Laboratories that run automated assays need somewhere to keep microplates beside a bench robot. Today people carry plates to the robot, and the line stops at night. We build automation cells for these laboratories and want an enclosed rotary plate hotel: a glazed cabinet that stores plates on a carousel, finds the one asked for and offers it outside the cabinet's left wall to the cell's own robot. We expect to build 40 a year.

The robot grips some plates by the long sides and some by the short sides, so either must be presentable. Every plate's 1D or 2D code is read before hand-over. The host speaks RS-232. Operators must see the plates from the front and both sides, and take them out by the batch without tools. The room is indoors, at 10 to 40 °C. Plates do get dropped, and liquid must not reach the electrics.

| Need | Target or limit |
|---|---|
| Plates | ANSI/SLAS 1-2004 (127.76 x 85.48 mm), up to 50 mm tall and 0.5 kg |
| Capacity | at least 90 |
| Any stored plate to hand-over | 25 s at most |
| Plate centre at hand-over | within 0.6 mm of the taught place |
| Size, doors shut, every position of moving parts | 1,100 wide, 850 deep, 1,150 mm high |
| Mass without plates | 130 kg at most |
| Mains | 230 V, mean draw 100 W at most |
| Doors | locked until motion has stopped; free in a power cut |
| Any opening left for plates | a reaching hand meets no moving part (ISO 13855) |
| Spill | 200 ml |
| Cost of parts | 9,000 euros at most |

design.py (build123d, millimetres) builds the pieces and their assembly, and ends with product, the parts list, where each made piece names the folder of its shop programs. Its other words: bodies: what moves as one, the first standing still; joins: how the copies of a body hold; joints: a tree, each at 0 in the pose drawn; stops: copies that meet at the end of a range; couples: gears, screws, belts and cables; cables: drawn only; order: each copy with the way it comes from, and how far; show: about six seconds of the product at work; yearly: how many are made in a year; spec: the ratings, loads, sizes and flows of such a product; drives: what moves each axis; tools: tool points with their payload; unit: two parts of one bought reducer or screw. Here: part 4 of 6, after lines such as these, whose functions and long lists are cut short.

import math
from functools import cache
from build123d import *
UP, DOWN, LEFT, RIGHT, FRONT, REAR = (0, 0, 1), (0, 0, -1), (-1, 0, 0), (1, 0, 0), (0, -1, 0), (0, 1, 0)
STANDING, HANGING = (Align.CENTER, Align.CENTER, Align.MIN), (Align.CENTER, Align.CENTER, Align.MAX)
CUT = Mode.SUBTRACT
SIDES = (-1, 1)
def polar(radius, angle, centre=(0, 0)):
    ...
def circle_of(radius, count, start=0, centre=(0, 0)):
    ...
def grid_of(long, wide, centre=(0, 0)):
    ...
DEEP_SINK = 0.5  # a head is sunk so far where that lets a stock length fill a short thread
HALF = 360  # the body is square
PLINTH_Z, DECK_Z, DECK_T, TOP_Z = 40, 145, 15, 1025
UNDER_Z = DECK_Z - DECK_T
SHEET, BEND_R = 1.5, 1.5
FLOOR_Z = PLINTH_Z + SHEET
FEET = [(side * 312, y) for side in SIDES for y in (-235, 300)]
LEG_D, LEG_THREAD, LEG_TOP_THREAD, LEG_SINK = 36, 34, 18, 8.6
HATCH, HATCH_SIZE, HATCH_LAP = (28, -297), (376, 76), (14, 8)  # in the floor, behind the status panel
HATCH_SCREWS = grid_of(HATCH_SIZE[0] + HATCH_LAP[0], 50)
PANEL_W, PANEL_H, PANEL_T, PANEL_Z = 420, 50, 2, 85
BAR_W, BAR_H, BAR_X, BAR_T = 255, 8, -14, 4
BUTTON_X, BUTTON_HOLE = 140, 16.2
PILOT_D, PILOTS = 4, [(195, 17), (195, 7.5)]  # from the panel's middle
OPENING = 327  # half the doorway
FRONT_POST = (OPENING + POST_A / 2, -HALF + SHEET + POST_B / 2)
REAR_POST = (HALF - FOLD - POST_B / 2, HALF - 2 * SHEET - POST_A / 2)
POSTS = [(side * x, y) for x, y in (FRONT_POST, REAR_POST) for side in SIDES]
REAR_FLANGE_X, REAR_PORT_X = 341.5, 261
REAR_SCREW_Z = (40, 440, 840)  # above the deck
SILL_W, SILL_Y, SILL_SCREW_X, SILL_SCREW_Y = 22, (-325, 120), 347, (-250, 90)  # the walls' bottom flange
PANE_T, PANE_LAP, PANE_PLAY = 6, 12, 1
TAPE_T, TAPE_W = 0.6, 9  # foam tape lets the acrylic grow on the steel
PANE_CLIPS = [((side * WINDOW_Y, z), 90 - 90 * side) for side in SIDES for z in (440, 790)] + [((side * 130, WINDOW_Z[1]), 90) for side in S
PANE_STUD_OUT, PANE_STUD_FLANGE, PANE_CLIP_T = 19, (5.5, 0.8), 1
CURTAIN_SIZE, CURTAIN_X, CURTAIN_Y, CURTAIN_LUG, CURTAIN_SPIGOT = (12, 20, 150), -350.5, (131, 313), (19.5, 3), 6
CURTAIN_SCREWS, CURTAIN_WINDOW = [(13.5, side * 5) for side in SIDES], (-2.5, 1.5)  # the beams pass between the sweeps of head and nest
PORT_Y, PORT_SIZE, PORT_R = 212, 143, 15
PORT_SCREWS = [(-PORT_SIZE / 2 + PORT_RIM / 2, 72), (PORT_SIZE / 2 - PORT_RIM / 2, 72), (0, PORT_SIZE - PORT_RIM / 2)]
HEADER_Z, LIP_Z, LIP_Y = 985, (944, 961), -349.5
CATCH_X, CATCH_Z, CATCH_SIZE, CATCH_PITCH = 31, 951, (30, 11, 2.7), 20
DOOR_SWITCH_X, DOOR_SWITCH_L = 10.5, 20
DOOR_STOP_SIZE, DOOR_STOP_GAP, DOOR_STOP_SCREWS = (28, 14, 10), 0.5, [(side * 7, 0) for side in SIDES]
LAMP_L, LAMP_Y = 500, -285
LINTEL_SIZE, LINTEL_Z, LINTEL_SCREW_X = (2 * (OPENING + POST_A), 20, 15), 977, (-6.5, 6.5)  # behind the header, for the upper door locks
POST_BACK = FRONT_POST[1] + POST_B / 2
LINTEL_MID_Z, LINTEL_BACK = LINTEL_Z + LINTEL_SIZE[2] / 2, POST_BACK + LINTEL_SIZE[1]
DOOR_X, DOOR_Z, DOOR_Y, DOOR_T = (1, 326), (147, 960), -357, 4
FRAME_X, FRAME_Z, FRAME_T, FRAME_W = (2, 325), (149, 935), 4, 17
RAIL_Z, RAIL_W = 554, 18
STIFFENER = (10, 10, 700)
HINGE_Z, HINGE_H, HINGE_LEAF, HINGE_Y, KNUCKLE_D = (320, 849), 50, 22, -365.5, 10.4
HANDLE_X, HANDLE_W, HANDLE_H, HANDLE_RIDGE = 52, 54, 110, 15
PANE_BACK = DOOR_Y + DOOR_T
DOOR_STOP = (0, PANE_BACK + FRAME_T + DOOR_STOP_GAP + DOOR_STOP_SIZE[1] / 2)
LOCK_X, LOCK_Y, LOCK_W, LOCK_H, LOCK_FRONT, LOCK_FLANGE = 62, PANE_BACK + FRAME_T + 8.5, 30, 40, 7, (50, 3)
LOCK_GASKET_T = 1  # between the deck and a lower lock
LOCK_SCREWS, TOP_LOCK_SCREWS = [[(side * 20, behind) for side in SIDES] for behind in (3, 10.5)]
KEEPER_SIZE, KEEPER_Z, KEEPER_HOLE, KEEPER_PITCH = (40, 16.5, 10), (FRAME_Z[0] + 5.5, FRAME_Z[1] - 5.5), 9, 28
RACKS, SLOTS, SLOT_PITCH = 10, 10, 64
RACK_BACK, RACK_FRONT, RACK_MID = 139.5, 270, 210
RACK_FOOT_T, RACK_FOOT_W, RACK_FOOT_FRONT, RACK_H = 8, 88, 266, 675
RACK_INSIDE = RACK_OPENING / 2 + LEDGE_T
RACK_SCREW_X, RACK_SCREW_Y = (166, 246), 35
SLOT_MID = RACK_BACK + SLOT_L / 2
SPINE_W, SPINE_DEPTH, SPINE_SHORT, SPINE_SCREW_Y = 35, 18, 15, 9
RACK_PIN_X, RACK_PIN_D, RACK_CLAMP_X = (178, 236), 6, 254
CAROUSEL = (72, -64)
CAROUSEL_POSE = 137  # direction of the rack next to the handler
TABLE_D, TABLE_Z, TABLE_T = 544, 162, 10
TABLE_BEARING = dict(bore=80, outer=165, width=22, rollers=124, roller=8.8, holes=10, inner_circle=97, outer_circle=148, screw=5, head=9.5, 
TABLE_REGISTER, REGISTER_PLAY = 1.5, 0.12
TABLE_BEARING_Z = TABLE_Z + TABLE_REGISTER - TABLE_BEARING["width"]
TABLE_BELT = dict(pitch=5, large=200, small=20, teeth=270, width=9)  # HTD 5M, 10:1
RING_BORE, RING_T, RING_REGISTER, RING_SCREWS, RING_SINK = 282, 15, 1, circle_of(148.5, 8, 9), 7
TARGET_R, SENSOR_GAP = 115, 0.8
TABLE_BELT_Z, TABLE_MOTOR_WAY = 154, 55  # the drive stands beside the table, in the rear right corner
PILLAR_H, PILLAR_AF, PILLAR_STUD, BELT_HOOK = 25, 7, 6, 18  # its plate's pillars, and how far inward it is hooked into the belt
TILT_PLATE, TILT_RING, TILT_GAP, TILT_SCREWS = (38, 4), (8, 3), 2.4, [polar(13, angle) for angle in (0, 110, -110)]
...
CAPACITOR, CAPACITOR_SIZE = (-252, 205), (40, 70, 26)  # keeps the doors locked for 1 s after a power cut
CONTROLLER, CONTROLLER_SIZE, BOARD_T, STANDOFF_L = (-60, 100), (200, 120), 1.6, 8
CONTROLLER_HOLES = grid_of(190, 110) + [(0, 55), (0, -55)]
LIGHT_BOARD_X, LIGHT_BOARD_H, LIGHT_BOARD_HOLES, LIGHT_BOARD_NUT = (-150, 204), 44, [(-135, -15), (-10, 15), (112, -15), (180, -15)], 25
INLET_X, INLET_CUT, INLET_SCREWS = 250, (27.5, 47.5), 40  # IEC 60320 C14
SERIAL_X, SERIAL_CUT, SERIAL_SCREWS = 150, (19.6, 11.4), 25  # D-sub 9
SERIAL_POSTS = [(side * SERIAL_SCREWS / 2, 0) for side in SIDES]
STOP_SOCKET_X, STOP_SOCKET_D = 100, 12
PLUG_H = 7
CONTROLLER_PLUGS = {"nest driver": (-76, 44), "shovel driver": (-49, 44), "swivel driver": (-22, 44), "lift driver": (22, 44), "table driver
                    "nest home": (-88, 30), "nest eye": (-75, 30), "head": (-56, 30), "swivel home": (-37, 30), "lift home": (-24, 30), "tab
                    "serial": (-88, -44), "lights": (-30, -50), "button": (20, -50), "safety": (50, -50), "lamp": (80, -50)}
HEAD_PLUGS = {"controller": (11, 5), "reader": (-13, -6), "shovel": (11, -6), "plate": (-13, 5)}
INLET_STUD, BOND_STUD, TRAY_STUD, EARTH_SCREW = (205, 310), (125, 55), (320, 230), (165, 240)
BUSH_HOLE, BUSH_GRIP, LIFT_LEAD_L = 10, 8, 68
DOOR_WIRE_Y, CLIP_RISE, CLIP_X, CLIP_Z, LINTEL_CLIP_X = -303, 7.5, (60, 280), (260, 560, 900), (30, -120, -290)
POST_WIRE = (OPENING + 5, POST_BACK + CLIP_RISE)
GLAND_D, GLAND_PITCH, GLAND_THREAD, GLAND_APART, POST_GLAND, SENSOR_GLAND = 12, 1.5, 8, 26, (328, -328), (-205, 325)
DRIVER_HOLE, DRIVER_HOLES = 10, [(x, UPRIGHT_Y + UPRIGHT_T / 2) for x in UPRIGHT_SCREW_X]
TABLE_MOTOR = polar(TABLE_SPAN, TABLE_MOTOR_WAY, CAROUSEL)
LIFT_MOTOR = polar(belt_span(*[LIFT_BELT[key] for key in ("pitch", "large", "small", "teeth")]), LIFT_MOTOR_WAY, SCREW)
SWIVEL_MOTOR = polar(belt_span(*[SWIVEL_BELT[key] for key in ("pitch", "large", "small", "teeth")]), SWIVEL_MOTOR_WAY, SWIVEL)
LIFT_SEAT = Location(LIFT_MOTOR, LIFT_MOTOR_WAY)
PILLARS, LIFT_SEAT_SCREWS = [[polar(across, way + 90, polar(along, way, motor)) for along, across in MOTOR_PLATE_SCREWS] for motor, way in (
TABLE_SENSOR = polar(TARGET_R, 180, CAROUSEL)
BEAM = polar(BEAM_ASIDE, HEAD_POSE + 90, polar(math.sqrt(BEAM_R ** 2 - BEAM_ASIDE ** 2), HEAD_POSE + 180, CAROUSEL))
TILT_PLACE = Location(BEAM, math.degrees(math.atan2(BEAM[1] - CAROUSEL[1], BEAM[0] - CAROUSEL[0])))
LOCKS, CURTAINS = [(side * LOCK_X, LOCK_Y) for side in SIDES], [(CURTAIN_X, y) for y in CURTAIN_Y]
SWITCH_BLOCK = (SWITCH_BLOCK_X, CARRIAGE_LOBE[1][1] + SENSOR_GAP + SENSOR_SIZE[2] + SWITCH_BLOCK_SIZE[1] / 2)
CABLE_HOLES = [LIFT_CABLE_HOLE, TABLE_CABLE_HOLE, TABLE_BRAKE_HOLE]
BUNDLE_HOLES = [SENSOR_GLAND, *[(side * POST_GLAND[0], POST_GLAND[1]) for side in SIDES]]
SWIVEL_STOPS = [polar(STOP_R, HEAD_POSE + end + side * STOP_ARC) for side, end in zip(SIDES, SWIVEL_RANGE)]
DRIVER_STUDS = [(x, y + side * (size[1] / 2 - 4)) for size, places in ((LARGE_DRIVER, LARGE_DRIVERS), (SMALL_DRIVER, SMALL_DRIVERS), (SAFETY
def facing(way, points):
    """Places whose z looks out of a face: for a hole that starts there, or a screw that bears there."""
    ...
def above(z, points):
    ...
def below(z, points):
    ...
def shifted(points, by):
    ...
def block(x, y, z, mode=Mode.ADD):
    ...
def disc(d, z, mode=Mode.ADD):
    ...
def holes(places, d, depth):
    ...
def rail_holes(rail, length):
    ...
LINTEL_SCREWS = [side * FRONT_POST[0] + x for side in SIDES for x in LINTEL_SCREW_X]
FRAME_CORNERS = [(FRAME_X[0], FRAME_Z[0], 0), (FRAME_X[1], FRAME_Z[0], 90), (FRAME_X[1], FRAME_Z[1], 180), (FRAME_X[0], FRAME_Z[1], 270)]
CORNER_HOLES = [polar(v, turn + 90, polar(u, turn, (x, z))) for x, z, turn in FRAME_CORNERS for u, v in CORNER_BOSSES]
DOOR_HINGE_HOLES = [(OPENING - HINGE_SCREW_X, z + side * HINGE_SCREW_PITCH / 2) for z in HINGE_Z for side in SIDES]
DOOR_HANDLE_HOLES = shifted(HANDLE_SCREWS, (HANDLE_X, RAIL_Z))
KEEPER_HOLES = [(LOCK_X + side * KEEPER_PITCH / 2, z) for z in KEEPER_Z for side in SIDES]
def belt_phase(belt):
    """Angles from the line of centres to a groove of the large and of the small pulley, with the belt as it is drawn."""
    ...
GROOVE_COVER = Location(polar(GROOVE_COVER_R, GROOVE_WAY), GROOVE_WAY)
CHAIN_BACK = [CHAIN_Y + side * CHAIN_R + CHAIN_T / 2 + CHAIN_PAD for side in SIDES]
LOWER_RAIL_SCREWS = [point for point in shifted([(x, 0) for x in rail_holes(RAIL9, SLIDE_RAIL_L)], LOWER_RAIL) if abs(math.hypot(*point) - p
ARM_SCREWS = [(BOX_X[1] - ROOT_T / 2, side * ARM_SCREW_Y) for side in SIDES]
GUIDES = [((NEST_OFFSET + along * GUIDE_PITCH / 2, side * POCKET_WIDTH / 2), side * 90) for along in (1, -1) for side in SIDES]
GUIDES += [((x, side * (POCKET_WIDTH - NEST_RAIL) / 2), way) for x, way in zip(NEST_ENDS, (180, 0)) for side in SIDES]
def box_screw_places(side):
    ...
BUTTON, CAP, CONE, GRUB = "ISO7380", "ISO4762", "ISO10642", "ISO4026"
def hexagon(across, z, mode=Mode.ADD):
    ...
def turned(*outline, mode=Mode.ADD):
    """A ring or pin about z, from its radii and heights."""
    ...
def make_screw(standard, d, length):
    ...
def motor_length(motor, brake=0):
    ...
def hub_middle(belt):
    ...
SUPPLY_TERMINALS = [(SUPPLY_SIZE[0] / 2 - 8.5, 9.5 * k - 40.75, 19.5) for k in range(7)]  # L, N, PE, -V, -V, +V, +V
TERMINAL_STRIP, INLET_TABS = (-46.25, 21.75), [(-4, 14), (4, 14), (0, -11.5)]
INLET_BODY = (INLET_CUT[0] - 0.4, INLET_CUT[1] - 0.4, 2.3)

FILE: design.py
def make_inlet_boot():
    """Stretched over the inlet's back, and drawn as moulded; z = 0 lies on the drawer's face."""
    stretch, wall, mouth, end = 0.8, 2, -8, -37
    wide, high, radius = INLET_BODY[0] - 2 * stretch, INLET_BODY[1] - 2 * stretch, INLET_BODY[2] - stretch
    with BuildPart() as boot:
        with BuildSketch(Plane.XY.offset(mouth)):
            RectangleRounded(wide + 2 * wall, high + 2 * wall, radius + wall)
        extrude(amount=end - mouth)
        with BuildSketch(Plane.XY.offset(mouth)):
            RectangleRounded(wide, high, radius)
        extrude(amount=end + wall - mouth, mode=CUT)
        holes(below(end, INLET_TABS), 2.6, wall)
    return boot.part


def make_serial_socket():
    """D-sub 9; z = 0 lies on the drawer's face."""
    with BuildPart() as socket:
        Box(31, 12.5, 1, align=STANDING)
        block((-9, 9), (-5, 5), (-10, 0))
        with BuildSketch() as shell:
            Trapezoid(16.3, 7.9, 80)
            fillet(shell.vertices(), 2)
        extrude(amount=7)
        holes(above(7, [(2.77 * k, -1.42) for k in range(-2, 3)] + [(2.77 * (k + 0.5), 1.42) for k in range(-2, 2)]), 1.1, 5)
        holes(above(1, SERIAL_POSTS), 3.2, 1)
    return socket.part


def make_stop_socket():
    with BuildPart() as socket:
        turned((0, -12), (STOP_SOCKET_D / 2, -12), (STOP_SOCKET_D / 2, 0), (7.5, 0), (7.5, 1.5), (6, 1.5), (6, 7), (4.6, 7), (4.6, 0), (0, 0))
        with GridLocations(3.5, 3.5, 2, 2):
            Cylinder(0.5, 5, align=STANDING)
    return socket.part


def make_stop_plug():
    """Bridges both channels of the stop socket where no outside stop is wired; z = 0 lies on the socket's collar."""
    with BuildPart() as plug:
        turned((STOP_SOCKET_D / 2, 0), (7.5, 0), (7.5, 9), (6.5, 10), (6.5, 20), (5, 22), (0, 22), (0, 5.5), (STOP_SOCKET_D / 2, 5.5))
    return plug.part


def make_button():
    with BuildPart() as button:
        turned((0, -26), (6, -26), (6, -20), (8, -20), (8, 0), (9, 0), (9, 1.2), (7.5, 2), (6.4, 2), (6.4, 1.6), (6.2, 1.6), (6.2, 2), (0, 2))
    return button.part


def make_grommet():
    with BuildPart() as grommet:
        turned((5.8, -2), (10.5, -2), (10.5, 0), (8, 0), (8, SHEET), (8.7, SHEET), (7.6, SHEET + 2.5), (5.8, SHEET + 2.5))
    return grommet.part


@cache
def make_bush():
    """Slit, so that its barb springs in as it is pushed through."""
    r, grip = BUSH_HOLE / 2, BUSH_GRIP
    with BuildPart() as bush:
        turned((4, -grip - 2), (r - 0.4, -grip - 2), (r + 0.4, -grip - 0.3), (r + 0.4, -grip), (r, -grip), (r, 0), (6.5, 0), (6.5, 1), (4.5, 1), (4, 0.5))
        with Locations((0, 0, -1)):
            with PolarLocations(0, 2, 0, 180):
                Box(2 * BUSH_HOLE, 1.5, grip + 1, align=HANGING, mode=CUT)
    return bush.part


@cache
def make_gland(bore):
    """Body, seals and dome nut are drawn as one; z = 0 lies on the deck."""
    r = GLAND_D / 2
    with BuildPart() as gland:
        turned((0, -GLAND_THREAD), (r, -GLAND_THREAD), (r, 5.5), (8.4, 5.5), (8.4, 16), (7.95, 17.1), (r, 22), (0, 22))
        hexagon(15, (0, 3.5))
        disc(bore, (-GLAND_THREAD, 22), CUT)
    return gland.part


@cache
def make_deck_plug():
    """Pressed in from below, until its end lies flush with the deck's top; z = 0 is the face of its head."""
    r = DRIVER_HOLE / 2 + 0.1
    with BuildPart() as plug:
        turned((0, -DECK_T), (r - 0.6, -DECK_T), (r, 1 - DECK_T), (r, 0), (7, 0), (7, 2), (0, 2))
    return plug.part


def make_o_ring(bore, cord):
    with BuildPart() as ring:
        Torus((bore + cord) / 2, cord / 2)
    return ring.part


@cache
def make_wire_clip():
    """The wires run along y, through a hook on an adhesive pad."""
    with BuildPart() as clip:
        Box(10, 14, 1, align=STANDING)
        with BuildSketch(Plane.XZ):
            Polygon((-5, 1), (-4, 1), (-4, CLIP_RISE + 2.5), (4, CLIP_RISE + 2.5), (4, 2), (5, 2), (5, CLIP_RISE + 3.5), (-5, CLIP_RISE + 3.5), align=None)
        extrude(amount=3, both=True)
    return clip.part


@cache
def make_ring_terminal():
    """Its barrel lies toward +x."""
    with BuildPart() as terminal:
        disc(8, (0, 0.8))
        block((0, 8), (-2, 2), (0, 0.8))
        with Locations(Location((6, 0, 2.2), (0, 90, 0))):
            Cylinder(2.2, 11, align=STANDING)
        disc(4.3, (0, 0.8), CUT)
    return terminal.part


# ======================================================================== Where everything stands

def frame(x, y, z=0, turn=0):
    return Location((x, y, z), (0, 0, turn))


def on(base, places):
    return [base * place for place in places]


def upright(origin, across, out):
    """A flat piece stood on edge: its x runs across, its z out."""
    return Plane(origin=origin, x_dir=across, z_dir=out).location


FLIP = Rot(X=180)
TABLE, HEAD, STATION = frame(*CAROUSEL, 0, CAROUSEL_POSE), frame(*SWIVEL, 0, HEAD_POSE), frame(*NEST)
TURNED_NEST = frame(*NEST, 0, NEST_POSE)
RACK_PLACES = [TABLE * Rot(Z=360 * k / RACKS) * Pos(RACK_MID, 0, TABLE_Z + TABLE_T) for k in range(RACKS)]
FRONT_SKIRT, DRAWER_FACE = upright((0, -HALF, PANEL_Z), RIGHT, FRONT), upright((0, HALF + DRAWER_T, PANEL_Z), LEFT, REAR)
PORTS = [upright((-HALF, PORT_Y, DECK_Z), FRONT, LEFT), upright((HALF, PORT_Y, DECK_Z), REAR, RIGHT)] + [upright((-side * REAR_PORT_X, HALF, DECK_Z), LEFT, REAR) for side in SIDES]
LIFT_RAIL = upright((LIFT_RAIL_X, LIFT_RAIL_Y, LIFT_RAIL_Z), UP, FRONT)
UPRIGHT = upright((LIFT_RAIL_X, UPRIGHT_Y + UPRIGHT_T, CARRIAGE_Z + CARRIAGE_T), RIGHT, FRONT)
ROOT = upright((-HALF, PORT_Y, ROOT_Z), FRONT, LEFT)
LOWER_SLIDE, UPPER_SLIDE = HEAD * Pos(0, LOWER_RAIL[1], HEAD_TOP), HEAD * Pos(0, 0, MIDDLE_Z + MIDDLE_T)
HINGES = [upright((side * OPENING, HINGE_Y, z), (side, 0, 0), FRONT) for side in SIDES for z in HINGE_Z]
TOP_OF_COLUMN, PINION_Z, MOTOR_SEAT_Z, LUG_T = DECK_Z + COLUMN_H, WING_Z - GEAR_W, DECK_Z - MOTOR_SINK, 0.8

MOTORS = {"Table": frame(*TABLE_MOTOR, DECK_Z + PILLAR_H + MOTOR_PLATE_SIZE[2], TABLE_MOTOR_WAY) * FLIP, "Lift": frame(*LIFT_MOTOR, MOTOR_SEAT_Z + MOTOR_PLATE_SIZE[2], LIFT_MOTOR_WAY - 90) * FLIP,
          "Swivel": frame(*SWIVEL_MOTOR, SWIVEL_MOTOR_Z) * FLIP, "Shovel": HEAD * frame(*PINION, SHOVEL_MOTOR_Z, 90) * FLIP, "Nest": frame(*NEST, ARM_Z - BOSS_H, 90)}
PULLEYS = {"Table": frame(*TABLE_MOTOR, TABLE_BELT_Z, TABLE_MOTOR_WAY + belt_phase(TABLE_BELT)[1]) * FLIP,
           "Lift": frame(*LIFT_MOTOR, LIFT_BELT_Z, LIFT_MOTOR_WAY + belt_phase(LIFT_BELT)[1]) * FLIP,
           "Screw": frame(*SCREW, LIFT_BELT_Z, LIFT_MOTOR_WAY + belt_phase(LIFT_BELT)[0]),
           "Swivel": frame(*SWIVEL_MOTOR, SWIVEL_BELT_Z, SWIVEL_MOTOR_WAY + belt_phase(SWIVEL_BELT)[1]) * FLIP}
SENSORS = {"Limit switch": [upright((LIMIT_X, COLUMN_Y[0], LIMIT_Z), UP, FRONT)],
           "Swivel switch": [Pos(*SWIVEL) * frame(*SWIVEL_SENSOR[0], CARRIAGE_Z + CARRIAGE_T, SWIVEL_SENSOR[1])],
           "Shovel switch": [HEAD * frame(*SHOVEL_SENSOR[0], HEAD_TOP, SHOVEL_SENSOR[1])], "Plate eye": [HEAD * frame(*PLATE_SENSOR[0], HEAD_TOP, PLATE_SENSOR[1])],
           "Nest switch": [STATION * frame(*NEST_SENSOR[0], BOX_Z[1], NEST_SENSOR[1])], "Nest eye": [STATION * frame(*NEST_EYE[0], BOX_Z[1], NEST_EYE[1])],
           "Port switch": [upright((SWITCH_BLOCK_X + x, SWITCH_BLOCK[1] - SWITCH_BLOCK_SIZE[1] / 2, DECK_Z + PORT_SWITCH_H), RIGHT, FRONT) for x in PORT_SWITCH_X]}
ROPE_TERMINAL = on(HEAD, facing(RIGHT, [(HEAD_ANCHOR[0][0], HEAD_STRANDS[0], ROPE_Z)]))[0]
ROPE_SPRING_SEAT = ROPE_TERMINAL * Pos(Z=HEAD_ANCHOR[0][1] - HEAD_ANCHOR[0][0])
FERRULES = [(BLADE_ANCHOR[0][1] - FERRULE_SINKS[0], BLADE_STRANDS[0]), (BLADE_ANCHOR[0][0] + FERRULE_SINKS[1] - FERRULE[1], BLADE_STRANDS[1]), (HEAD_ANCHOR[0][0], HEAD_STRANDS[1])]
CENTRING_Z, BARREL_Z = HEAD_TOP + CENTRING_RISE, TABLE_Z - 5 - SENSOR_GAP
CLIP_PLACES = [upright((side * (HALF - SHEET), *polar(PANE_STUD_OUT, way, edge)), (0, *polar(1, way)), (-side, 0, 0)) for side in SIDES for edge, way in PANE_CLIPS]
SADDLE = STATION * upright((BOX_SADDLE[0], -BOX_W / 2, BOX_SADDLE[1]), RIGHT, FRONT)
GUIDE_PLACES = [TURNED_NEST * frame(*point, NEST_Z, way) for point, way in GUIDES]
SERIAL, STOP_SOCKET_PLACE = DRAWER_FACE * Pos(-SERIAL_X, 0), DRAWER_FACE * Pos(-STOP_SOCKET_X, 0)
NEST_BEARINGS = [Pos(*NEST, BOX_Z[1] - k * NEST_BEARING["width"]) for k in (1, 2)]
# Each earth stud's foot, and the ways that its lugs point: the inlet's earth has one to itself
EARTH_STACKS = [(INLET_STUD, DRAWER_Z, [0]), (BOND_STUD, DRAWER_Z, [90, 180, -30]), (TRAY_STUD, FLOOR_Z, [-90])]
PANEL, LIGHT_BOARD = FRONT_SKIRT * Pos(Z=TAPE_T), FRONT_SKIRT * Pos(Z=-STANDOFF_L - BOARD_T)


def shaft_under(pulley, motor):
    """The motor's shaft, turned with its flat to the pulley's set screw."""
    return Location(motor.position, pulley.orientation)


def set_screw(hub, z, shaft, length):
    """On the flat of a shaft, which looks toward the hub's +x."""
    return on(hub, facing(RIGHT, [(shaft / 2 - SHAFT_FLAT + length, 0, z)]))


def motor_screws(place, motor, grip):
    return on(place, above(grip, grid_of(motor["holes"], motor["holes"])))


def flange_screws(place):
    return on(place, below(-NEMA23["flange"], grid_of(NEMA23["holes"], NEMA23["holes"])))


def door_plate(side, front, thickness):
    """A flat piece of a door with its front at that y; the left one is turned over."""
    return upright((0, front + thickness * (side > 0), 0), (side, 0, 0), (0, -side, 0))


def behind_doors(points):
    return facing(REAR, [(side * x, PANE_BACK + FRAME_T, z) for side in SIDES for x, z in points])


def in_racks(places):
    return [rack * place for rack in RACK_PLACES for place in places]


RACK_SCREWS = [(x - RACK_MID, side * RACK_SCREW_Y) for x in RACK_SCREW_X for side in SIDES]
PINION_PLACE = HEAD * frame(*PINION, PINION_Z, -90)

AT = {
    # Plinth
    "Deck": [Pos(Z=DECK_Z)], "Plinth tray": [Pos(Z=PLINTH_Z)], "Leg": above(FLOOR_Z, FEET),
    "Foot pad": above(0, FEET), "Foot stud": above(5, FEET), "Foot nut": below(PLINTH_Z, FEET),
    "Status panel": [PANEL], "Light bar": [PANEL * Pos(BAR_X, 0, PANEL_T - BAR_T)], "Light pipe": on(PANEL, below(PANEL_T, PILOTS)),
    "Panel tape": [FRONT_SKIRT * Pos(Y=side * (BUTTON_HOLE + TAPE_W + 1) / 2) for side in SIDES],
    "Button": [PANEL * Pos(BUTTON_X, 0, PANEL_T)], "Button nut": on(FRONT_SKIRT, below(-SHEET, [(BUTTON_X, 0)])),
    "Light board": [LIGHT_BOARD], "Light standoff": on(FRONT_SKIRT, below(0, LIGHT_BOARD_HOLES)),
    "Floor hatch": [Pos(*HATCH, PLINTH_Z - SHEET)], "Hatch clinch nut": above(FLOOR_Z, shifted(HATCH_SCREWS, HATCH)), "Grommet": facing(RIGHT, [(-HALF, PORT_Y, ROOT_CABLE_Z)]),
    "Skirt clinch nut": facing(RIGHT, [(SHEET - HALF, PORT_Y + y, z) for y, z in ROOT_WING_SCREWS]) + on(DRAWER_FACE, below(-DRAWER_T - SHEET, DRAWER_SCREWS)),
    "Cable gland": above(DECK_Z, CABLE_HOLES), "Bundle gland": above(DECK_Z, BUNDLE_HOLES), "Deck plug": below(UNDER_Z, DRIVER_HOLES),
    "Motor rim": [Pos(Z=DECK_Z) * LIFT_SEAT], "Chain rim": [Pos(CHAIN_X, CHAIN_Y - CHAIN_R, DECK_Z)],
    # Drawer
    "Drawer": [Pos(Z=FLOOR_Z)], "Controller board": [Pos(*CONTROLLER, FLOOR_Z + STANDOFF_L)], "Controller standoff": above(FLOOR_Z, shifted(CONTROLLER_HOLES, CONTROLLER)),
    **{name: [frame(*SUPPLY, DRAWER_Z, 90)] for name in ("Power supply", "Terminal cover")}, "Large driver": [Pos(*point, DRAWER_Z) for point in LARGE_DRIVERS], "Small driver": [Pos(*point, DRAWER_Z) for point in SMALL_DRIVERS],
    "Safety controller": [Pos(*SAFETY_UNIT, DRAWER_Z)], "Lock capacitor": [Pos(*CAPACITOR, DRAWER_Z)], "Drawer pull": [DRAWER_FACE], "Drawer runner": below(FLOOR_Z, RUNNERS), "Runner clinch nut": above(DRAWER_Z, RUNNERS),
    "Driver stud": above(FLOOR_Z, DRIVER_STUDS), "Driver nut": above(DRAWER_Z + 3, DRIVER_STUDS),
    **{name: [DRAWER_FACE * Pos(-INLET_X, 0)] for name in ("Mains inlet", "Inlet boot")}, "Inlet clinch nut": on(DRAWER_FACE, below(-DRAWER_T, [(side * INLET_SCREWS / 2 - INLET_X, 0) for side in SIDES])),
    "Serial socket": [SERIAL], "Jack post": on(SERIAL, above(1, SERIAL_POSTS)), "Jack post nut": on(SERIAL, below(-DRAWER_T, SERIAL_POSTS)),
    "Stop socket": [STOP_SOCKET_PLACE], "Stop socket nut": [STOP_SOCKET_PLACE * Pos(Z=-DRAWER_T) * FLIP], "Stop plug": [STOP_SOCKET_PLACE * Pos(Z=1.5)],
    "Earth stud": above(FLOOR_Z, [INLET_STUD, BOND_STUD]) + above(PLINTH_Z, [TRAY_STUD]),
    "Earth washer": [Pos(*point, z) for point, z, _ in EARTH_STACKS] + [Pos(*EARTH_SCREW, UNDER_Z - LUG_T)],
    "Earth terminal": [frame(*point, z + LUG_T * (k + 1), way) for point, z, ways in EARTH_STACKS for k, way in enumerate(ways)] + [frame(*EARTH_SCREW, UNDER_Z - LUG_T, -90) * FLIP],
    "Earth nut": [Pos(*point, z + LUG_T * (len(ways) + 1)) for point, z, ways in EARTH_STACKS],
    # Cabinet
    "Port clinch nut": [place for port in PORTS for place in on(port, below(-2 * SHEET, PORT_SCREWS))],
    "Catch clinch nut": facing(REAR, [(side * CATCH_X + end * CATCH_PITCH / 2, LIP_Y + SHEET, CATCH_Z) for side in SIDES for end in SIDES]),
    "Front post": [Pos(side * FRONT_POST[0], FRONT_POST[1], DECK_Z) for side in SIDES], "Rear post": [Pos(side * REAR_POST[0], REAR_POST[1], DECK_Z) for side in SIDES],
    "Left wall": [Pos(-HALF, 0, DECK_Z)], "Right wall": [Pos(HALF, 0, DECK_Z)], "Rear panel": [upright((0, HALF, DECK_Z), RIGHT, FRONT)], "Roof": [Pos(Z=TOP_Z)],
    "Left pane": [upright((PANE_T - HALF, 0, DECK_Z), FRONT, LEFT)], "Right pane": [upright((HALF - PANE_T, 0, DECK_Z), REAR, RIGHT)],
    "Pane stud": CLIP_PLACES, "Pane clip": CLIP_PLACES, "Pane nut": [place * Pos(Z=PANE_CLIP_T) for place in CLIP_PLACES],
    "Pane tape": [upright((x, 0, DECK_Z), REAR, RIGHT) for x in (SHEET - HALF, HALF - SHEET - TAPE_T)],
    "Port frame": [port * Pos(Z=-2 * SHEET) for port in PORTS], "Port blank": [port * Pos(Z=-SHEET) for port in PORTS[1:]],
    "Catch": [upright((side * CATCH_X, LIP_Y, CATCH_Z), RIGHT, FRONT) for side in SIDES], "Lamp": [Pos(0, LAMP_Y, TOP_Z - SHEET)],
    "Door switch": facing(FRONT, [(side * DOOR_SWITCH_X, LIP_Y, CATCH_Z) for side in SIDES]), "Door switch nut": facing(REAR, [(side * DOOR_SWITCH_X, LIP_Y + SHEET, CATCH_Z) for side in SIDES]),
    "Roof clip": [frame(x, DOOR_WIRE_Y, TOP_Z - SHEET, 90) * FLIP for x in CLIP_X], "Post clip": [upright((side * POST_WIRE[0], POST_BACK, z), RIGHT, REAR) for side in SIDES for z in CLIP_Z],
    "Lintel": [Pos(0, POST_BACK, LINTEL_Z)], "Lintel clip": [upright((x, LINTEL_BACK, LINTEL_MID_Z), UP, REAR) for x in LINTEL_CLIP_X], "Top lock case": above(LINTEL_Z, LOCKS), "Top lock bolt": above(LINTEL_Z, LOCKS),
    "Door stop": [Pos(*DOOR_STOP, DECK_Z)], "Lock gasket": above(UNDER_Z, LOCKS), "Lock case": above(UNDER_Z - LOCK_GASKET_T, LOCKS), "Lock bolt": above(UNDER_Z - LOCK_GASKET_T, LOCKS),
    "Curtain sender": above(DECK_Z, CURTAINS[:1]), "Curtain receiver": above(DECK_Z, CURTAINS[1:]), "Switch block": above(DECK_Z, [SWITCH_BLOCK]),
    "Tilt plate": [Pos(Z=DECK_Z + TILT_GAP) * TILT_PLACE], "Tilt ring": above(DECK_Z + TILT_GAP / 2, [BEAM]),
    "Beam sensor": above(BARREL_Z, [BEAM]), "Beam sensor nut": above(DECK_Z + TILT_GAP + TILT_PLATE[1], [BEAM]), "Reflector": below(TOP_Z - SHEET, [BEAM]),
    # Doors, the left one first
    "Door pane": [door_plate(side, DOOR_Y, DOOR_T) for side in SIDES], "Door frame": [door_plate(side, PANE_BACK, FRAME_T) for side in SIDES],
    "Door corner": [upright((side * x, DOOR_Y, z), RIGHT, FRONT) * Rot(Z=turn if side > 0 else 90 - turn) for side in SIDES for x, z, turn in FRAME_CORNERS],
    "Handle": [upright((side * HANDLE_X, DOOR_Y, RAIL_Z), (side, 0, 0), FRONT) for side in SIDES], "Post leaf": HINGES, "Door leaf": HINGES,
    "Striker": [upright((side * CATCH_X, PANE_BACK, CATCH_Z), RIGHT, REAR) for side in SIDES],
    **{name: [Pos(x, PANE_BACK + FRAME_T, z) for x, _ in LOCKS] for name, z in zip(("Keeper", "Coded keeper"), KEEPER_Z)},
    "Door stiffener": [Pos(side * (FRAME_X[0] + STIFFENER[0] / 2), PANE_BACK + FRAME_T + STIFFENER[1] / 2, sum(FRAME_Z) / 2) for side in SIDES],
    # Carousel
    "Table inner ring": [TABLE * Pos(Z=TABLE_BEARING_Z)], "Table outer ring": [Pos(*CAROUSEL, TABLE_Z + TABLE_REGISTER) * FLIP],
    "Turntable": [TABLE * Pos(Z=TABLE_Z)], "Pulley ring": [TABLE * Pos(Z=TABLE_Z + RING_REGISTER - RING_T)],
    **{name: [TABLE * Rot(Z=360 * k / RACKS) * Pos(x, 0, TABLE_Z) for k in range(RACKS)] for name, x in zip(("Diamond pin", "Rack pin"), RACK_PIN_X)},
    "Table motor": [MOTORS["Table"]], "Table motor shaft": [shaft_under(PULLEYS["Table"], MOTORS["Table"])], "Table pulley": [PULLEYS["Table"]],
    "Table belt": [frame(*CAROUSEL, TABLE_BELT_Z, TABLE_MOTOR_WAY)], "Pillar": above(DECK_Z, PILLARS),
    "Motor plate": [frame(*TABLE_MOTOR, DECK_Z + PILLAR_H, TABLE_MOTOR_WAY), Pos(Z=MOTOR_SEAT_Z) * LIFT_SEAT],
    "Table switch": [Pos(*TABLE_SENSOR, BARREL_Z)], "Table switch nut": above(DECK_Z, [TABLE_SENSOR]),
    "Rack clinch nut": in_racks(above(RACK_FOOT_T + SHEET, RACK_SCREWS) + below(RACK_FOOT_T + RACK_H - SHEET, RACK_SCREWS)), "Thumb screw": in_racks([Pos(RACK_CLAMP_X - RACK_MID, 0, RACK_FOOT_T)]),
    "Rack foot": RACK_PLACES, "Rack back": in_racks([Pos(Z=RACK_FOOT_T)]),
    "Rack side": in_racks([Pos(0, side * RACK_INSIDE, RACK_FOOT_T + RACK_H / 2) * Rot(X=90 - 90 * side) for side in SIDES]),
    "Ledge sheet": in_racks([frame(SLOT_MID - RACK_MID, side * RACK_INSIDE, 0, 90 - 90 * side) for side in SIDES]),
    # Lift
    "Lift column": [Pos(*SCREW, DECK_Z)], "Column cap": [Pos(*SCREW, TOP_OF_COLUMN)], "Lift rail": [LIFT_RAIL], "Lift block": [LIFT_RAIL * Pos(X=LIFT_BLOCK_Z - LIFT_RAIL_Z)],
    "Thrust housing": [Pos(*SCREW, DECK_Z)], "Thrust cover": [Pos(*SCREW, SCREW_Z[0])], "Buffer": [Pos(*SCREW, z) for z in (SCREW_Z[0] + COVER_T, TOP_OF_COLUMN - BUFFER_T)],
    "Thrust inner ring": [Pos(*SCREW, SCREW_Z[0] - k * THRUST["width"]) for k in (1, 2)], "Thrust outer ring": [Pos(*SCREW, SCREW_Z[0] - k * THRUST["width"]) for k in (1, 2)],
    "Lock nut": [Pos(*SCREW, SCREW_Z[0] - 2 * THRUST["width"] - 6)], "Top inner ring": [Pos(*SCREW, SCREW_Z[1])], "Top outer ring": [Pos(*SCREW, SCREW_Z[1])],
    "Lift brake": [Pos(*SCREW, TOP_OF_COLUMN + CAP_T)], "Brake hub": [PULLEYS["Screw"] * Pos(Z=TOP_OF_COLUMN + CAP_T + 1 - LIFT_BELT_Z)],
    "Column clip": [upright((COLUMN_X[0], COLUMN_CLIP_Y, z), REAR, LEFT) for z in CLIP_Z],
    "Circlip": [Pos(*SCREW, SCREW_Z[1] + FLOATING["width"])], "Ball screw": [PULLEYS["Screw"] * Pos(Z=-LIFT_BELT_Z)], "Ball nut": [Pos(*SCREW, NUT_Z)], "Screw pulley": [PULLEYS["Screw"]],
    "Lift motor": [MOTORS["Lift"]], "Lift motor shaft": [shaft_under(PULLEYS["Lift"], MOTORS["Lift"])], "Lift pulley": [PULLEYS["Lift"]], "Lift belt": [frame(*SCREW, LIFT_BELT_Z, LIFT_MOTOR_WAY)],
    **{name: [Pos(CHAIN_X, CHAIN_Y)] for name in ("Chain fixed end", "Chain loop", "Chain moving end")},

    "Chain foot": [Pos(CHAIN_X, CHAIN_BACK[0], DECK_Z)], "Chain arm": [Pos(CHAIN_X, CHAIN_BACK[1], NUT_Z + NUT_ARM_T)],
    "Chain clinch nut": facing(REAR, [(CHAIN_X + x, back + BRACKET_T, end + up) for back, end in zip(CHAIN_BACK, CHAIN_END_Z) for x, up in CHAIN_SCREWS]),
    # Carriage
    "Groove cover": [Pos(*SWIVEL, CARRIAGE_Z) * GROOVE_COVER], "Lift flag nut": facing(REAR, [(LIMIT_X, UPRIGHT_Y + UPRIGHT_T, LIFT_FLAG_Z)]),
    "Nut arm": [Pos(*SCREW, NUT_Z)], "Carriage upright": [UPRIGHT], "Carriage plate": [Pos(*SWIVEL, CARRIAGE_Z)],
    "Swivel stop": above(HEAD_Z - 2 - STOP_L, shifted(SWIVEL_STOPS, SWIVEL)), "Swivel bracket": [Pos(*SWIVEL_MOTOR, SWIVEL_MOTOR_Z)],
    "Swivel motor": [MOTORS["Swivel"]], "Swivel motor shaft": [shaft_under(PULLEYS["Swivel"], MOTORS["Swivel"])], "Swivel pulley": [PULLEYS["Swivel"]],
    "Swivel belt": [frame(*SWIVEL, SWIVEL_BELT_Z, SWIVEL_MOTOR_WAY)],
    "Swivel inner ring": [frame(*SWIVEL, SWIVEL_BEARING_Z, GROOVE_WAY + 30)], "Swivel outer ring": [HEAD * frame(0, 0, SWIVEL_BEARING_Z, CHANNEL_WAY + 30)],
    "Slip ring stator": [Pos(*SWIVEL)], "Slip ring rotor": [HEAD * Rot(Z=CHANNEL_WAY)], "Slip ring plug": [Pos(*SWIVEL, CARRIAGE_Z + GROOVE_COVER_SIZE[2]) * GROOVE_COVER],
    # Head and shovel
    "Head base": [HEAD * Pos(Z=HEAD_Z)], "Head pin": [HEAD * Pos(STOP_R, 0, HEAD_TOP - STOP_L)], "Slide stop": on(HEAD, above(HEAD_Z, SLIDE_STOPS)),
    "Reader stand": [HEAD * Pos(Z=HEAD_TOP)], "Code reader": [HEAD * Pos(READER_X, 0, HEAD_TOP + STAND_H)],
    "Head board": [HEAD * Pos(*HEAD_BOARD, HEAD_TOP + SPACER_H)], "Board spacer": on(HEAD, above(HEAD_TOP, shifted(HEAD_BOARD_HOLES, HEAD_BOARD))),
    "Shovel bracket": [HEAD * frame(*PINION, SHOVEL_MOTOR_Z, -90)], "Shovel motor": [MOTORS["Shovel"]], "Shovel motor shaft": [shaft_under(PINION_PLACE * FLIP, MOTORS["Shovel"])], "Pinion": [PINION_PLACE],
    "Slide rail": [LOWER_SLIDE * Pos(X=LOWER_RAIL[0]), UPPER_SLIDE * Pos(X=UPPER_RAIL_X)], "Slide block": [LOWER_SLIDE * Pos(X=LOWER_BLOCK_X), UPPER_SLIDE * Pos(X=UPPER_BLOCK_X)],
    "Middle slide": [HEAD * Pos(Z=MIDDLE_Z)], "Gear rack": [HEAD * Pos(PINION[0], PITCH_LINE, PINION_Z)], "Blade": [HEAD * Pos(Z=BLADE_Z)],
    "Blade stop": on(HEAD, above(MIDDLE_Z, BLADE_STOPS)), "Head anchor": [HEAD * Pos(Z=HEAD_TOP)], "Blade anchor": [HEAD * Pos(Z=BLADE_Z - BLADE_ANCHOR_H)],
    "Rope ferrule": on(HEAD, facing(RIGHT, [(x, y, ROPE_Z) for x, y in FERRULES])), "Rope terminal": [ROPE_TERMINAL], "Rope spring": [ROPE_SPRING_SEAT], "Rope nut": [ROPE_SPRING_SEAT * Pos(Z=ROPE_SPRING["fitted_length"])],
    "Left guide": [HEAD * Pos(Z=CENTRING_Z)], "Right guide": [HEAD * Pos(Z=CENTRING_Z)], "Guide spacer": on(HEAD, above(HEAD_TOP, LEFT_GUIDE_SCREWS + RIGHT_GUIDE_SCREWS)),
    "Sheave hub": [UPPER_SLIDE * frame(*point, 0, way) for point, way in zip(SHEAVES, (180, 0))], "Sheave": on(HEAD, above(ROPE_Z, SHEAVES)),
    # Nest station
    "Cable bush": [STATION * Pos(ARM_CABLE_X, 0, BOX_Z[1])], "Nest root": [ROOT], "Wing washer": on(ROOT, above(ROOT_WING_T, [(y, z - ROOT_Z) for y, z in ROOT_WING_SCREWS])),
    "Nest arm": [STATION * Pos(Z=ARM_Z)], "Nest cover": [STATION * Pos(Z=ARM_Z)], "Nest lid": [STATION * upright((0, BOX_W / 2, ARM_Z), RIGHT, FRONT)],
    "Tie saddle": [SADDLE], "Saddle clinch nut": on(SADDLE, below(-SHEET, [(0, 0)])),
    "Nest inner ring": NEST_BEARINGS, "Nest outer ring": NEST_BEARINGS,
    "Nest motor": [MOTORS["Nest"]], "Nest motor shaft": [frame(*NEST, ARM_Z - BOSS_H, NEST_POSE + 180)], "Nest post": [TURNED_NEST * Pos(Z=NEST_POST_Z[0])],
    "Flag pin": on(TURNED_NEST, facing(REAR, [(0, 3.5, FLAG_Z)])), "Nest tray": [TURNED_NEST * Pos(Z=NEST_Z)], "Tall guide": GUIDE_PLACES[:1], "Nest guide": GUIDE_PLACES[1:],
    **SENSORS,
}

# Name: standard, diameter, length, and where each head bears. Set screws, and the socket screws of carousel, lift, head and nest, go in with thread lock.
SCREWS = {
    "Leg screw": (CAP, 8, 20, above(DECK_Z - LEG_SINK, FEET)),
    "Post screw": (CAP, 8, 30, below(UNDER_Z, POSTS)),
    "Roof screw": (BUTTON, 6, 12, above(TOP_Z, POSTS)),
    "Sill screw": (BUTTON, 4, 10, above(DECK_Z + SHEET, [(side * SILL_SCREW_X, y) for side in SIDES for y in SILL_SCREW_Y])),
    "Rear screw": (BUTTON, 4, 12, facing(REAR, [(side * REAR_POST[0], HALF, DECK_Z + z) for side in SIDES for z in REAR_SCREW_Z])),
    "Blank screw": (BUTTON, 3, 5, [place for port in PORTS[1:] for place in on(port, above(0, PORT_SCREWS))]),
    "Catch screw": (CONE, 3, 6, [place for catch in AT["Catch"] for place in on(catch, above(CATCH_SIZE[2], [(side * CATCH_PITCH / 2, 0) for side in SIDES]))]),
    "Post leaf screw": (CONE, 4, 25, facing(REAR, [(side * FRONT_POST[0], POST_BACK - DEEP_SINK, z) for side in SIDES for _, z in DOOR_HINGE_HOLES])),
    "Door leaf screw": (BUTTON, 4, 14, behind_doors(DOOR_HINGE_HOLES)),
    "Handle screw": (BUTTON, 4, 14, behind_doors(DOOR_HANDLE_HOLES)),
    "Light board screw": (BUTTON, 3, 6, on(LIGHT_BOARD, below(0, LIGHT_BOARD_HOLES))),
    "Door stop screw": (CONE, 4, 16, on(AT["Door stop"][0], above(DOOR_STOP_SIZE[2], DOOR_STOP_SCREWS))),
    "Keeper screw with thread lock": (BUTTON, 4, 20, [place * Pos(Z=KEEPER_SIZE[1]) for place in behind_doors(KEEPER_HOLES)]),
    "Lock screw": (BUTTON, 4, 10, below(UNDER_Z - LOCK_GASKET_T - LOCK_FLANGE[1], [point for lock in LOCKS for point in shifted(LOCK_SCREWS, lock)])),
    "Top lock screw": (BUTTON, 4, 10, below(LINTEL_Z - LOCK_FLANGE[1], [point for lock in LOCKS for point in shifted(TOP_LOCK_SCREWS, lock)])),
    "Lintel screw": (CAP, 4, 30, facing(REAR, [(x, LINTEL_BACK, LINTEL_MID_Z) for x in LINTEL_SCREWS])),
    "Switch block screw": (CONE, 4, 25, on(AT["Switch block"][0], above(SWITCH_BLOCK_SIZE[2], SWITCH_BLOCK_SCREWS))),
    "Tilt screw with thread lock": (BUTTON, 3, 10, on(AT["Tilt plate"][0], above(TILT_PLATE[1], TILT_SCREWS))),
    "Curtain screw": (BUTTON, 4, 10, above(DECK_Z + CURTAIN_LUG[1], [point for stick in CURTAINS for point in shifted(CURTAIN_SCREWS, stick)])),
    "Pull screw": (BUTTON, 4, 8, on(DRAWER_FACE, below(-DRAWER_T, PULL_SCREWS))),
    "Hatch screw": (BUTTON, 3, 5, on(AT["Floor hatch"][0], below(0, HATCH_SCREWS))),
    "Drawer screw": (BUTTON, 4, 6, on(DRAWER_FACE, above(0, DRAWER_SCREWS))),
    "Controller screw": (BUTTON, 3, 6, above(FLOOR_Z + STANDOFF_L + BOARD_T, shifted(CONTROLLER_HOLES, CONTROLLER))),
    "Supply screw": (CONE, 3, 5, below(FLOOR_Z, grid_of(*SUPPLY_HOLES[::-1], SUPPLY))),
    "Inlet screw": (CONE, 3, 8, on(AT["Mains inlet"][0], above(3, [(side * INLET_SCREWS / 2, 0) for side in SIDES]))),
    "Earth screw": (BUTTON, 4, 10, below(UNDER_Z - 2 * LUG_T, [EARTH_SCREW])),
    "Table inner screw": (CAP, 5, 20, on(TABLE, above(TABLE_Z + TABLE_T, circle_of(TABLE_BEARING["inner_circle"] / 2, TABLE_BEARING["holes"])))),
    "Table outer screw": (CAP, 5, 25, on(AT["Table outer ring"][0], below(TABLE_BEARING["sink"], circle_of(TABLE_BEARING["outer_circle"] / 2, TABLE_BEARING["holes"])))),
    "Ring screw": (CAP, 4, 16, on(AT["Pulley ring"][0], below(RING_SINK, RING_SCREWS))),
    "Table target": (CAP, 5, 10, below(TABLE_Z, [TABLE_SENSOR])),
    "Table motor screw": (CAP, 5, 10, flange_screws(MOTORS["Table"])),
    "Motor plate screw": (CAP, 4, 10, [place for plate in AT["Motor plate"] for place in on(plate, above(MOTOR_PLATE_SIZE[2], MOTOR_PLATE_SCREWS))]),
    "Table set screw": (GRUB, 4, 6, set_screw(PULLEYS["Table"], hub_middle(TABLE_BELT), TABLE_GEARMOTOR["shaft"], 6)),
    "Rack foot screw": (CONE, 4, 12, in_racks(below(0, RACK_SCREWS))),
    "Rack top screw with thread lock": (CAP, 4, 6, in_racks(above(RACK_FOOT_T + RACK_H + SHEET, RACK_SCREWS))),
    "Rack back screw with thread lock": (BUTTON, 3, 8, in_racks(facing(LEFT, [(RACK_BACK - RACK_MID - SHEET, side * SPINE_SCREW_Y, RACK_FOOT_T / 2) for side in SIDES]))),
    "Column screw": (CAP, 5, 25, below(UNDER_Z, COLUMN_SCREWS)),
    "Cap screw": (CAP, 5, 16, above(TOP_OF_COLUMN + CAP_T - CAP_SINK, COLUMN_SCREWS)),
    "Brake screw": (CAP, 3, 35, above(TOP_OF_COLUMN + CAP_T + LIFT_BRAKE[1], shifted(BRAKE_SCREWS, SCREW))),
    "Brake set screw": (GRUB, 3, 4, set_screw(AT["Brake hub"][0], BRAKE_HUB[1] / 2, FLOATING["bore"], 4)),
    "Lift rail screw": (CAP, 4, 16, on(LIFT_RAIL, above(RAIL15["height"] - RAIL15["sink"], [(x, 0) for x in rail_holes(RAIL15, LIFT_RAIL_L)]))),
    "Housing screw": (CAP, 3, 45, below(UNDER_Z, shifted(HOUSING_SCREWS, SCREW))),
    "Lift motor screw": (CAP, 5, 10, flange_screws(MOTORS["Lift"])),
    "Lift set screw": (GRUB, 4, 6, set_screw(PULLEYS["Lift"], hub_middle(LIFT_BELT), NEMA23["shaft"], 6) + set_screw(PULLEYS["Screw"], hub_middle(LIFT_BELT), FLOATING["bore"], 6)),
    "Ball nut screw": (BUTTON, 5, 20, below(NUT_Z - NUT_FLANGE_T, shifted(NUT_SCREWS, SCREW))),
    "Lift block screw": (CONE, 4, 12, on(AT["Lift block"][0], above(RAIL15["top"] + UPRIGHT_T, grid_of(*RAIL15["holes"])))),
    "Nut arm screw": (CONE, 4, 16, facing(FRONT, [(sum(NUT_ARM_X) / 2, UPRIGHT_Y, z) for z in NUT_ARM_SCREW_Z])),
    "Upright screw": (CONE, 4, 20, below(CARRIAGE_Z, DRIVER_HOLES)),
    "Chain foot screw": (BUTTON, 4, 8, above(DECK_Z + BRACKET_T, CHAIN_FOOT_SCREWS)),
    "Chain arm screw": (BUTTON, 4, 8, above(NUT_Z + NUT_ARM_T + BRACKET_T, CHAIN_ARM_SCREWS)),
    "Chain end screw": (CONE, 3, 8, facing(FRONT, [(CHAIN_X + x, back - CHAIN_PAD, end + up) for back, end in zip(CHAIN_BACK, CHAIN_END_Z) for x, up in CHAIN_SCREWS])),
    "Lift flag": (CAP, 4, 20, facing(REAR, [(LIMIT_X, COLUMN_Y[0] - SENSOR_SIZE[2] - SENSOR_GAP - 4, LIFT_FLAG_Z)])),
    "Groove cover screw": (CONE, 3, 6, on(AT["Groove cover"][0], below(0, GROOVE_COVER_SCREWS))),
    "Swivel target": (BUTTON, 3, 5, on(HEAD, below(HEAD_Z, [SWIVEL_TARGET]))),
    "Shovel target": (BUTTON, 3, 4, on(HEAD, below(WING_Z, [SHOVEL_TARGET]))),
    "Swivel inner screw": (CAP, 3, 14, on(AT["Swivel inner ring"][0], below(CARRIAGE_Z + 3.5 - SWIVEL_BEARING_Z, circle_of(SWIVEL_BEARING["inner_circle"] / 2, SWIVEL_BEARING["holes"])))),
    "Swivel outer screw": (CAP, 3, 14, on(AT["Swivel outer ring"][0], below(SWIVEL_BEARING["sink"], circle_of(SWIVEL_BEARING["outer_circle"] / 2, SWIVEL_BEARING["holes"])))),
    "Swivel foot screw": (BUTTON, 4, 10, above(CARRIAGE_Z + CARRIAGE_T + BRACKET_T, shifted(SWIVEL_FOOT_SCREWS, SWIVEL_MOTOR))),
    "Swivel motor screw": (BUTTON, 3, 6, motor_screws(MOTORS["Swivel"], NEMA17, BRACKET_T)),
    "Swivel set screw": (GRUB, 3, 4, set_screw(PULLEYS["Swivel"], hub_middle(SWIVEL_BELT), NEMA17["shaft"], 4)),
    "Lower rail screw": (CAP, 3, 8, on(HEAD, above(HEAD_TOP + RAIL9["height"] - RAIL9["sink"], LOWER_RAIL_SCREWS))),
    "Upper rail screw": (CAP, 3, 6, on(AT["Slide rail"][1], above(RAIL9["height"] - RAIL9["sink"], [(x, 0) for x in rail_holes(RAIL9, SLIDE_RAIL_L)]))),
    "Wing screw": (CONE, 3, 5, on(AT["Slide block"][0], above(RAIL9["top"] + MIDDLE_T - DEEP_SINK, grid_of(*RAIL9["holes"])))),
    "Blade screw": (CONE, 3, 6, on(AT["Slide block"][1], above(RAIL9["top"] + BLADE_T - BLADE_SINK, grid_of(*RAIL9["holes"])))),
    "Gear rack screw": (BUTTON, 3, 8, on(HEAD, above(WING_Z + MIDDLE_T, GEAR_RACK_SCREWS))),
    "Sheave screw": (BUTTON, 3, 8, on(UPPER_SLIDE, above(SHEAVE_H + 1, SHEAVES))),
    "Head anchor screw": (BUTTON, 3, 16, on(HEAD, above(HEAD_TOP + HEAD_ANCHOR_H, HEAD_ANCHOR_SCREWS))),
    "Blade anchor screw": (CONE, 3, 12, on(HEAD, above(BLADE_Z + BLADE_T, [BLADE_ANCHOR_SCREW]))),
    "Centring screw": (BUTTON, 3, 25, [spacer * Pos(Z=CENTRING_RISE + CENTRING_T) for spacer in AT["Guide spacer"]]),
    "Shovel foot screw": (BUTTON, 3, 8, on(HEAD, above(HEAD_TOP + BRACKET_T, shifted(SHOVEL_FOOT_SCREWS, PINION)))),
    "Shovel motor screw": (BUTTON, 2.5, 4, motor_screws(MOTORS["Shovel"], NEMA11, BRACKET_T)),
    "Pinion set screw": (GRUB, 3, 4, set_screw(PINION_PLACE, GEAR_W + PINION_HUB[1] / 2, NEMA11["shaft"], 4)),
    "Stand screw": (CONE, 3, 12, on(HEAD, below(HEAD_Z, STAND_SCREWS))),
    "Reader screw": (CONE, 3, 8, on(HEAD, below(HEAD_TOP + STAND_H - SHELF_T, READER_SCREWS))),
    "Head board screw": (BUTTON, 3, 10, on(AT["Head board"][0], above(BOARD_T, HEAD_BOARD_HOLES))),
    "Root screw": (CAP, 5, 20, on(ROOT, above(ROOT_T, [(y, z - ROOT_Z) for y, z in ROOT_DECK_SCREWS]))),
    "Root wing screw": (CAP, 4, 8, [washer * Pos(Z=0.8) for washer in AT["Wing washer"]]),
    "Nest arm screw": (CONE, 4, 16, on(STATION, above(BOX_Z[1], ARM_SCREWS))),
    "Nest motor screw": (CAP, 3, 16, motor_screws(MOTORS["Nest"], NEMA17, ARM_T + BOSS_H - BOSS_SINK)),
    "Box screw": (BUTTON, 3, 6, on(AT["Nest arm"][0], box_screw_places(-1) + box_screw_places(1))),
    "Saddle screw": (BUTTON, 3, 6, [SADDLE * Pos(Z=2)]),
    "Nest set screw": (GRUB, 4, 6, set_screw(AT["Nest motor shaft"][0], NEST_SCREW_Z - ARM_Z + BOSS_H, NEST_GEARMOTOR["shaft"], 6)),
    "Tray screw": (CONE, 3, 8, on(AT["Nest tray"][0], above(NEST_FLOOR, NEST_SCREWS))),
    "Guide screw": (CONE, 3, 8, [guide * facing(RIGHT, [(GUIDE_T, 0, GUIDE_SCREW_Z)])[0] for guide in GUIDE_PLACES[1:]]),
    "Tall guide screw": (CONE, 3, 12, on(GUIDE_PLACES[0], facing(RIGHT, [(TALL_GUIDE_T, 0, GUIDE_SCREW_Z)]))),
    "Sensor screw": (BUTTON, 3, 10, [place * Pos(Z=SENSOR_TAIL) for places in SENSORS.values() for place in places]),
}
AT.update({name: screw[3] for name, screw in SCREWS.items()}, **{"Corner screw": behind_doors(CORNER_HOLES)})


def screw(name):
    return make_screw(*SCREWS[name][:3])


# ======================================================================== Wiring

def point_of(place, *point):
    return tuple((place * Pos(*point)).position)


def cable(d, *legs, finish="black rubber"):
    """Each leg is a body and the corners of the cable's way on it; corners are bent at 3.1 diameters."""
    marks = [(body, Vector(point)) for body, *points in legs for point in points]
    ways = [(b - a).normalized() for (_, a), (_, b) in zip(marks, marks[1:])]
    through = [(*marks[0], ways[0])]
    for (body, corner), before, after in zip(marks[1:], ways, ways[1:]):
        reach = 3.1 * d * math.tan(math.radians(before.get_angle(after)) / 2)
        through += [(body, corner - before * reach, before), (body, corner + after * reach, after)] if reach > 0.05 else [(body, corner, after)]
    through.append((*marks[-1], ways[-1]))
    return {"d": d, "finish": finish, "through": [[body, list(point), list(way)] for body, point, way in through]}


def rising(point, z):
    return point, (*point[:2], z)


def falling(point, z):
    return (*point[:2], z), point


def plug(name):
    if name in SAFETY_PLUGS:
        return safety_plug(8 * (SAFETY_PLUGS.index(name) - len(SAFETY_PLUGS) // 2), -1)
    return *shifted([CONTROLLER_PLUGS[name]], CONTROLLER)[0], FLOOR_Z + STANDOFF_L + BOARD_T + PLUG_H


def safety_plug(across, end):
    return SAFETY_UNIT[0] + across, SAFETY_UNIT[1] + end * (SAFETY_SIZE[1] / 2 - 16), DRAWER_Z + SAFETY_SIZE[2]


def head_plug(name):
    return point_of(AT["Head board"][0], *HEAD_PLUGS[name], BOARD_T + PLUG_H)


def in_head(*points):
    return [point_of(HEAD, *point) for point in points]


DRIVERS = dict(zip(("table", "lift", "swivel", "shovel", "nest"), [(point, LARGE_DRIVER) for point in LARGE_DRIVERS] + [(point, SMALL_DRIVER) for point in SMALL_DRIVERS]))
LANE_Z, HIGH_LANE_Z, LOOP_Y = 98, 108, DRAWER_FRONT - 30  # the cables' heights in the plinth, and where they turn before the drawer

SAFETY_PLUGS = ["curtain receiver", "curtain sender", "left port switch", "right port switch", "left top lock", "right top lock", "left lock", "right lock", "left door", "right door", "stop button"]


def driver_plug(name, end):
    (x, y), (_, long, high) = DRIVERS[name]
    return x, y + end * (long / 2 - 16), DRAWER_Z + high


def motor_lead(name, motor, out, brake=0):
    """The lead's last stretch, from so far out to the motor's plug."""
    _, deep, high = motor.get("plug", MOTOR_PLUG)
    return [point_of(MOTORS[name], 0, -y, -motor_length(motor, brake) - high / 2) for y in (out, deep / 2)]


def brake_lead(name, motor, hole):
    """Up through its gland in the deck, to the side of the brake."""
    out, end = [point_of(MOTORS[name], 0, -y, -motor.get("gearbox", 0) - motor["length"] - BRAKE_L / 2) for y in (45, motor["side"] / 2 - 0.5)]
    return (*hole, HIGH_LANE_Z), (*hole, end[2]), out, end


def sensor_lead(name, out, copy=0):
    return [point_of(SENSORS[name][copy], -SENSOR_SCREW - x, 0, SENSOR_TAIL / 2) for x in (out, 0)]


def terminal_lead(k, z):
    """From a screw of the supply, out under the cover and up to that height."""
    x, y, top = SUPPLY_TERMINALS[k]
    start, corner = [point_of(AT["Power supply"][0], x + out, y, top - 1.2) for out in (3.3, 20)]
    return start, *rising(corner, z)


def ring_lead(copy, out):
    return [point_of(AT["Earth terminal"][copy], 17 + x, 0, 2.2) for x in (out, 0)]


def inlet_lead(k, out):
    return [point_of(AT["Mains inlet"][0], *INLET_TABS[k], -32 - z) for z in (0, out)]


def slack(start, z):
    """From a plug on the drawer over its tie bar, and round a loop that lets the drawer come out: for leads that go on forward."""
    x, far = start[0], LOOP_Y - 40
    return *rising(start, LANE_Z), (x, LOOP_Y, LANE_Z), (x + 170, LOOP_Y, z), (x + 170, far, z), (x, far, z)


def doubled(start, x, y, z=HIGH_LANE_Z):
    """From a plug on the drawer over its tie bar, and back under the deck: this loop rolls as the drawer comes out."""
    return *rising(start, LANE_Z), (start[0], LOOP_Y, LANE_Z), (x, LOOP_Y, z), (x, y, z)


def in_channel(r, across, z=HEAD_TOP - 2):
    return point_of(HEAD, *polar(across, CHANNEL_WAY + 90, polar(r, CHANNEL_WAY)), z)
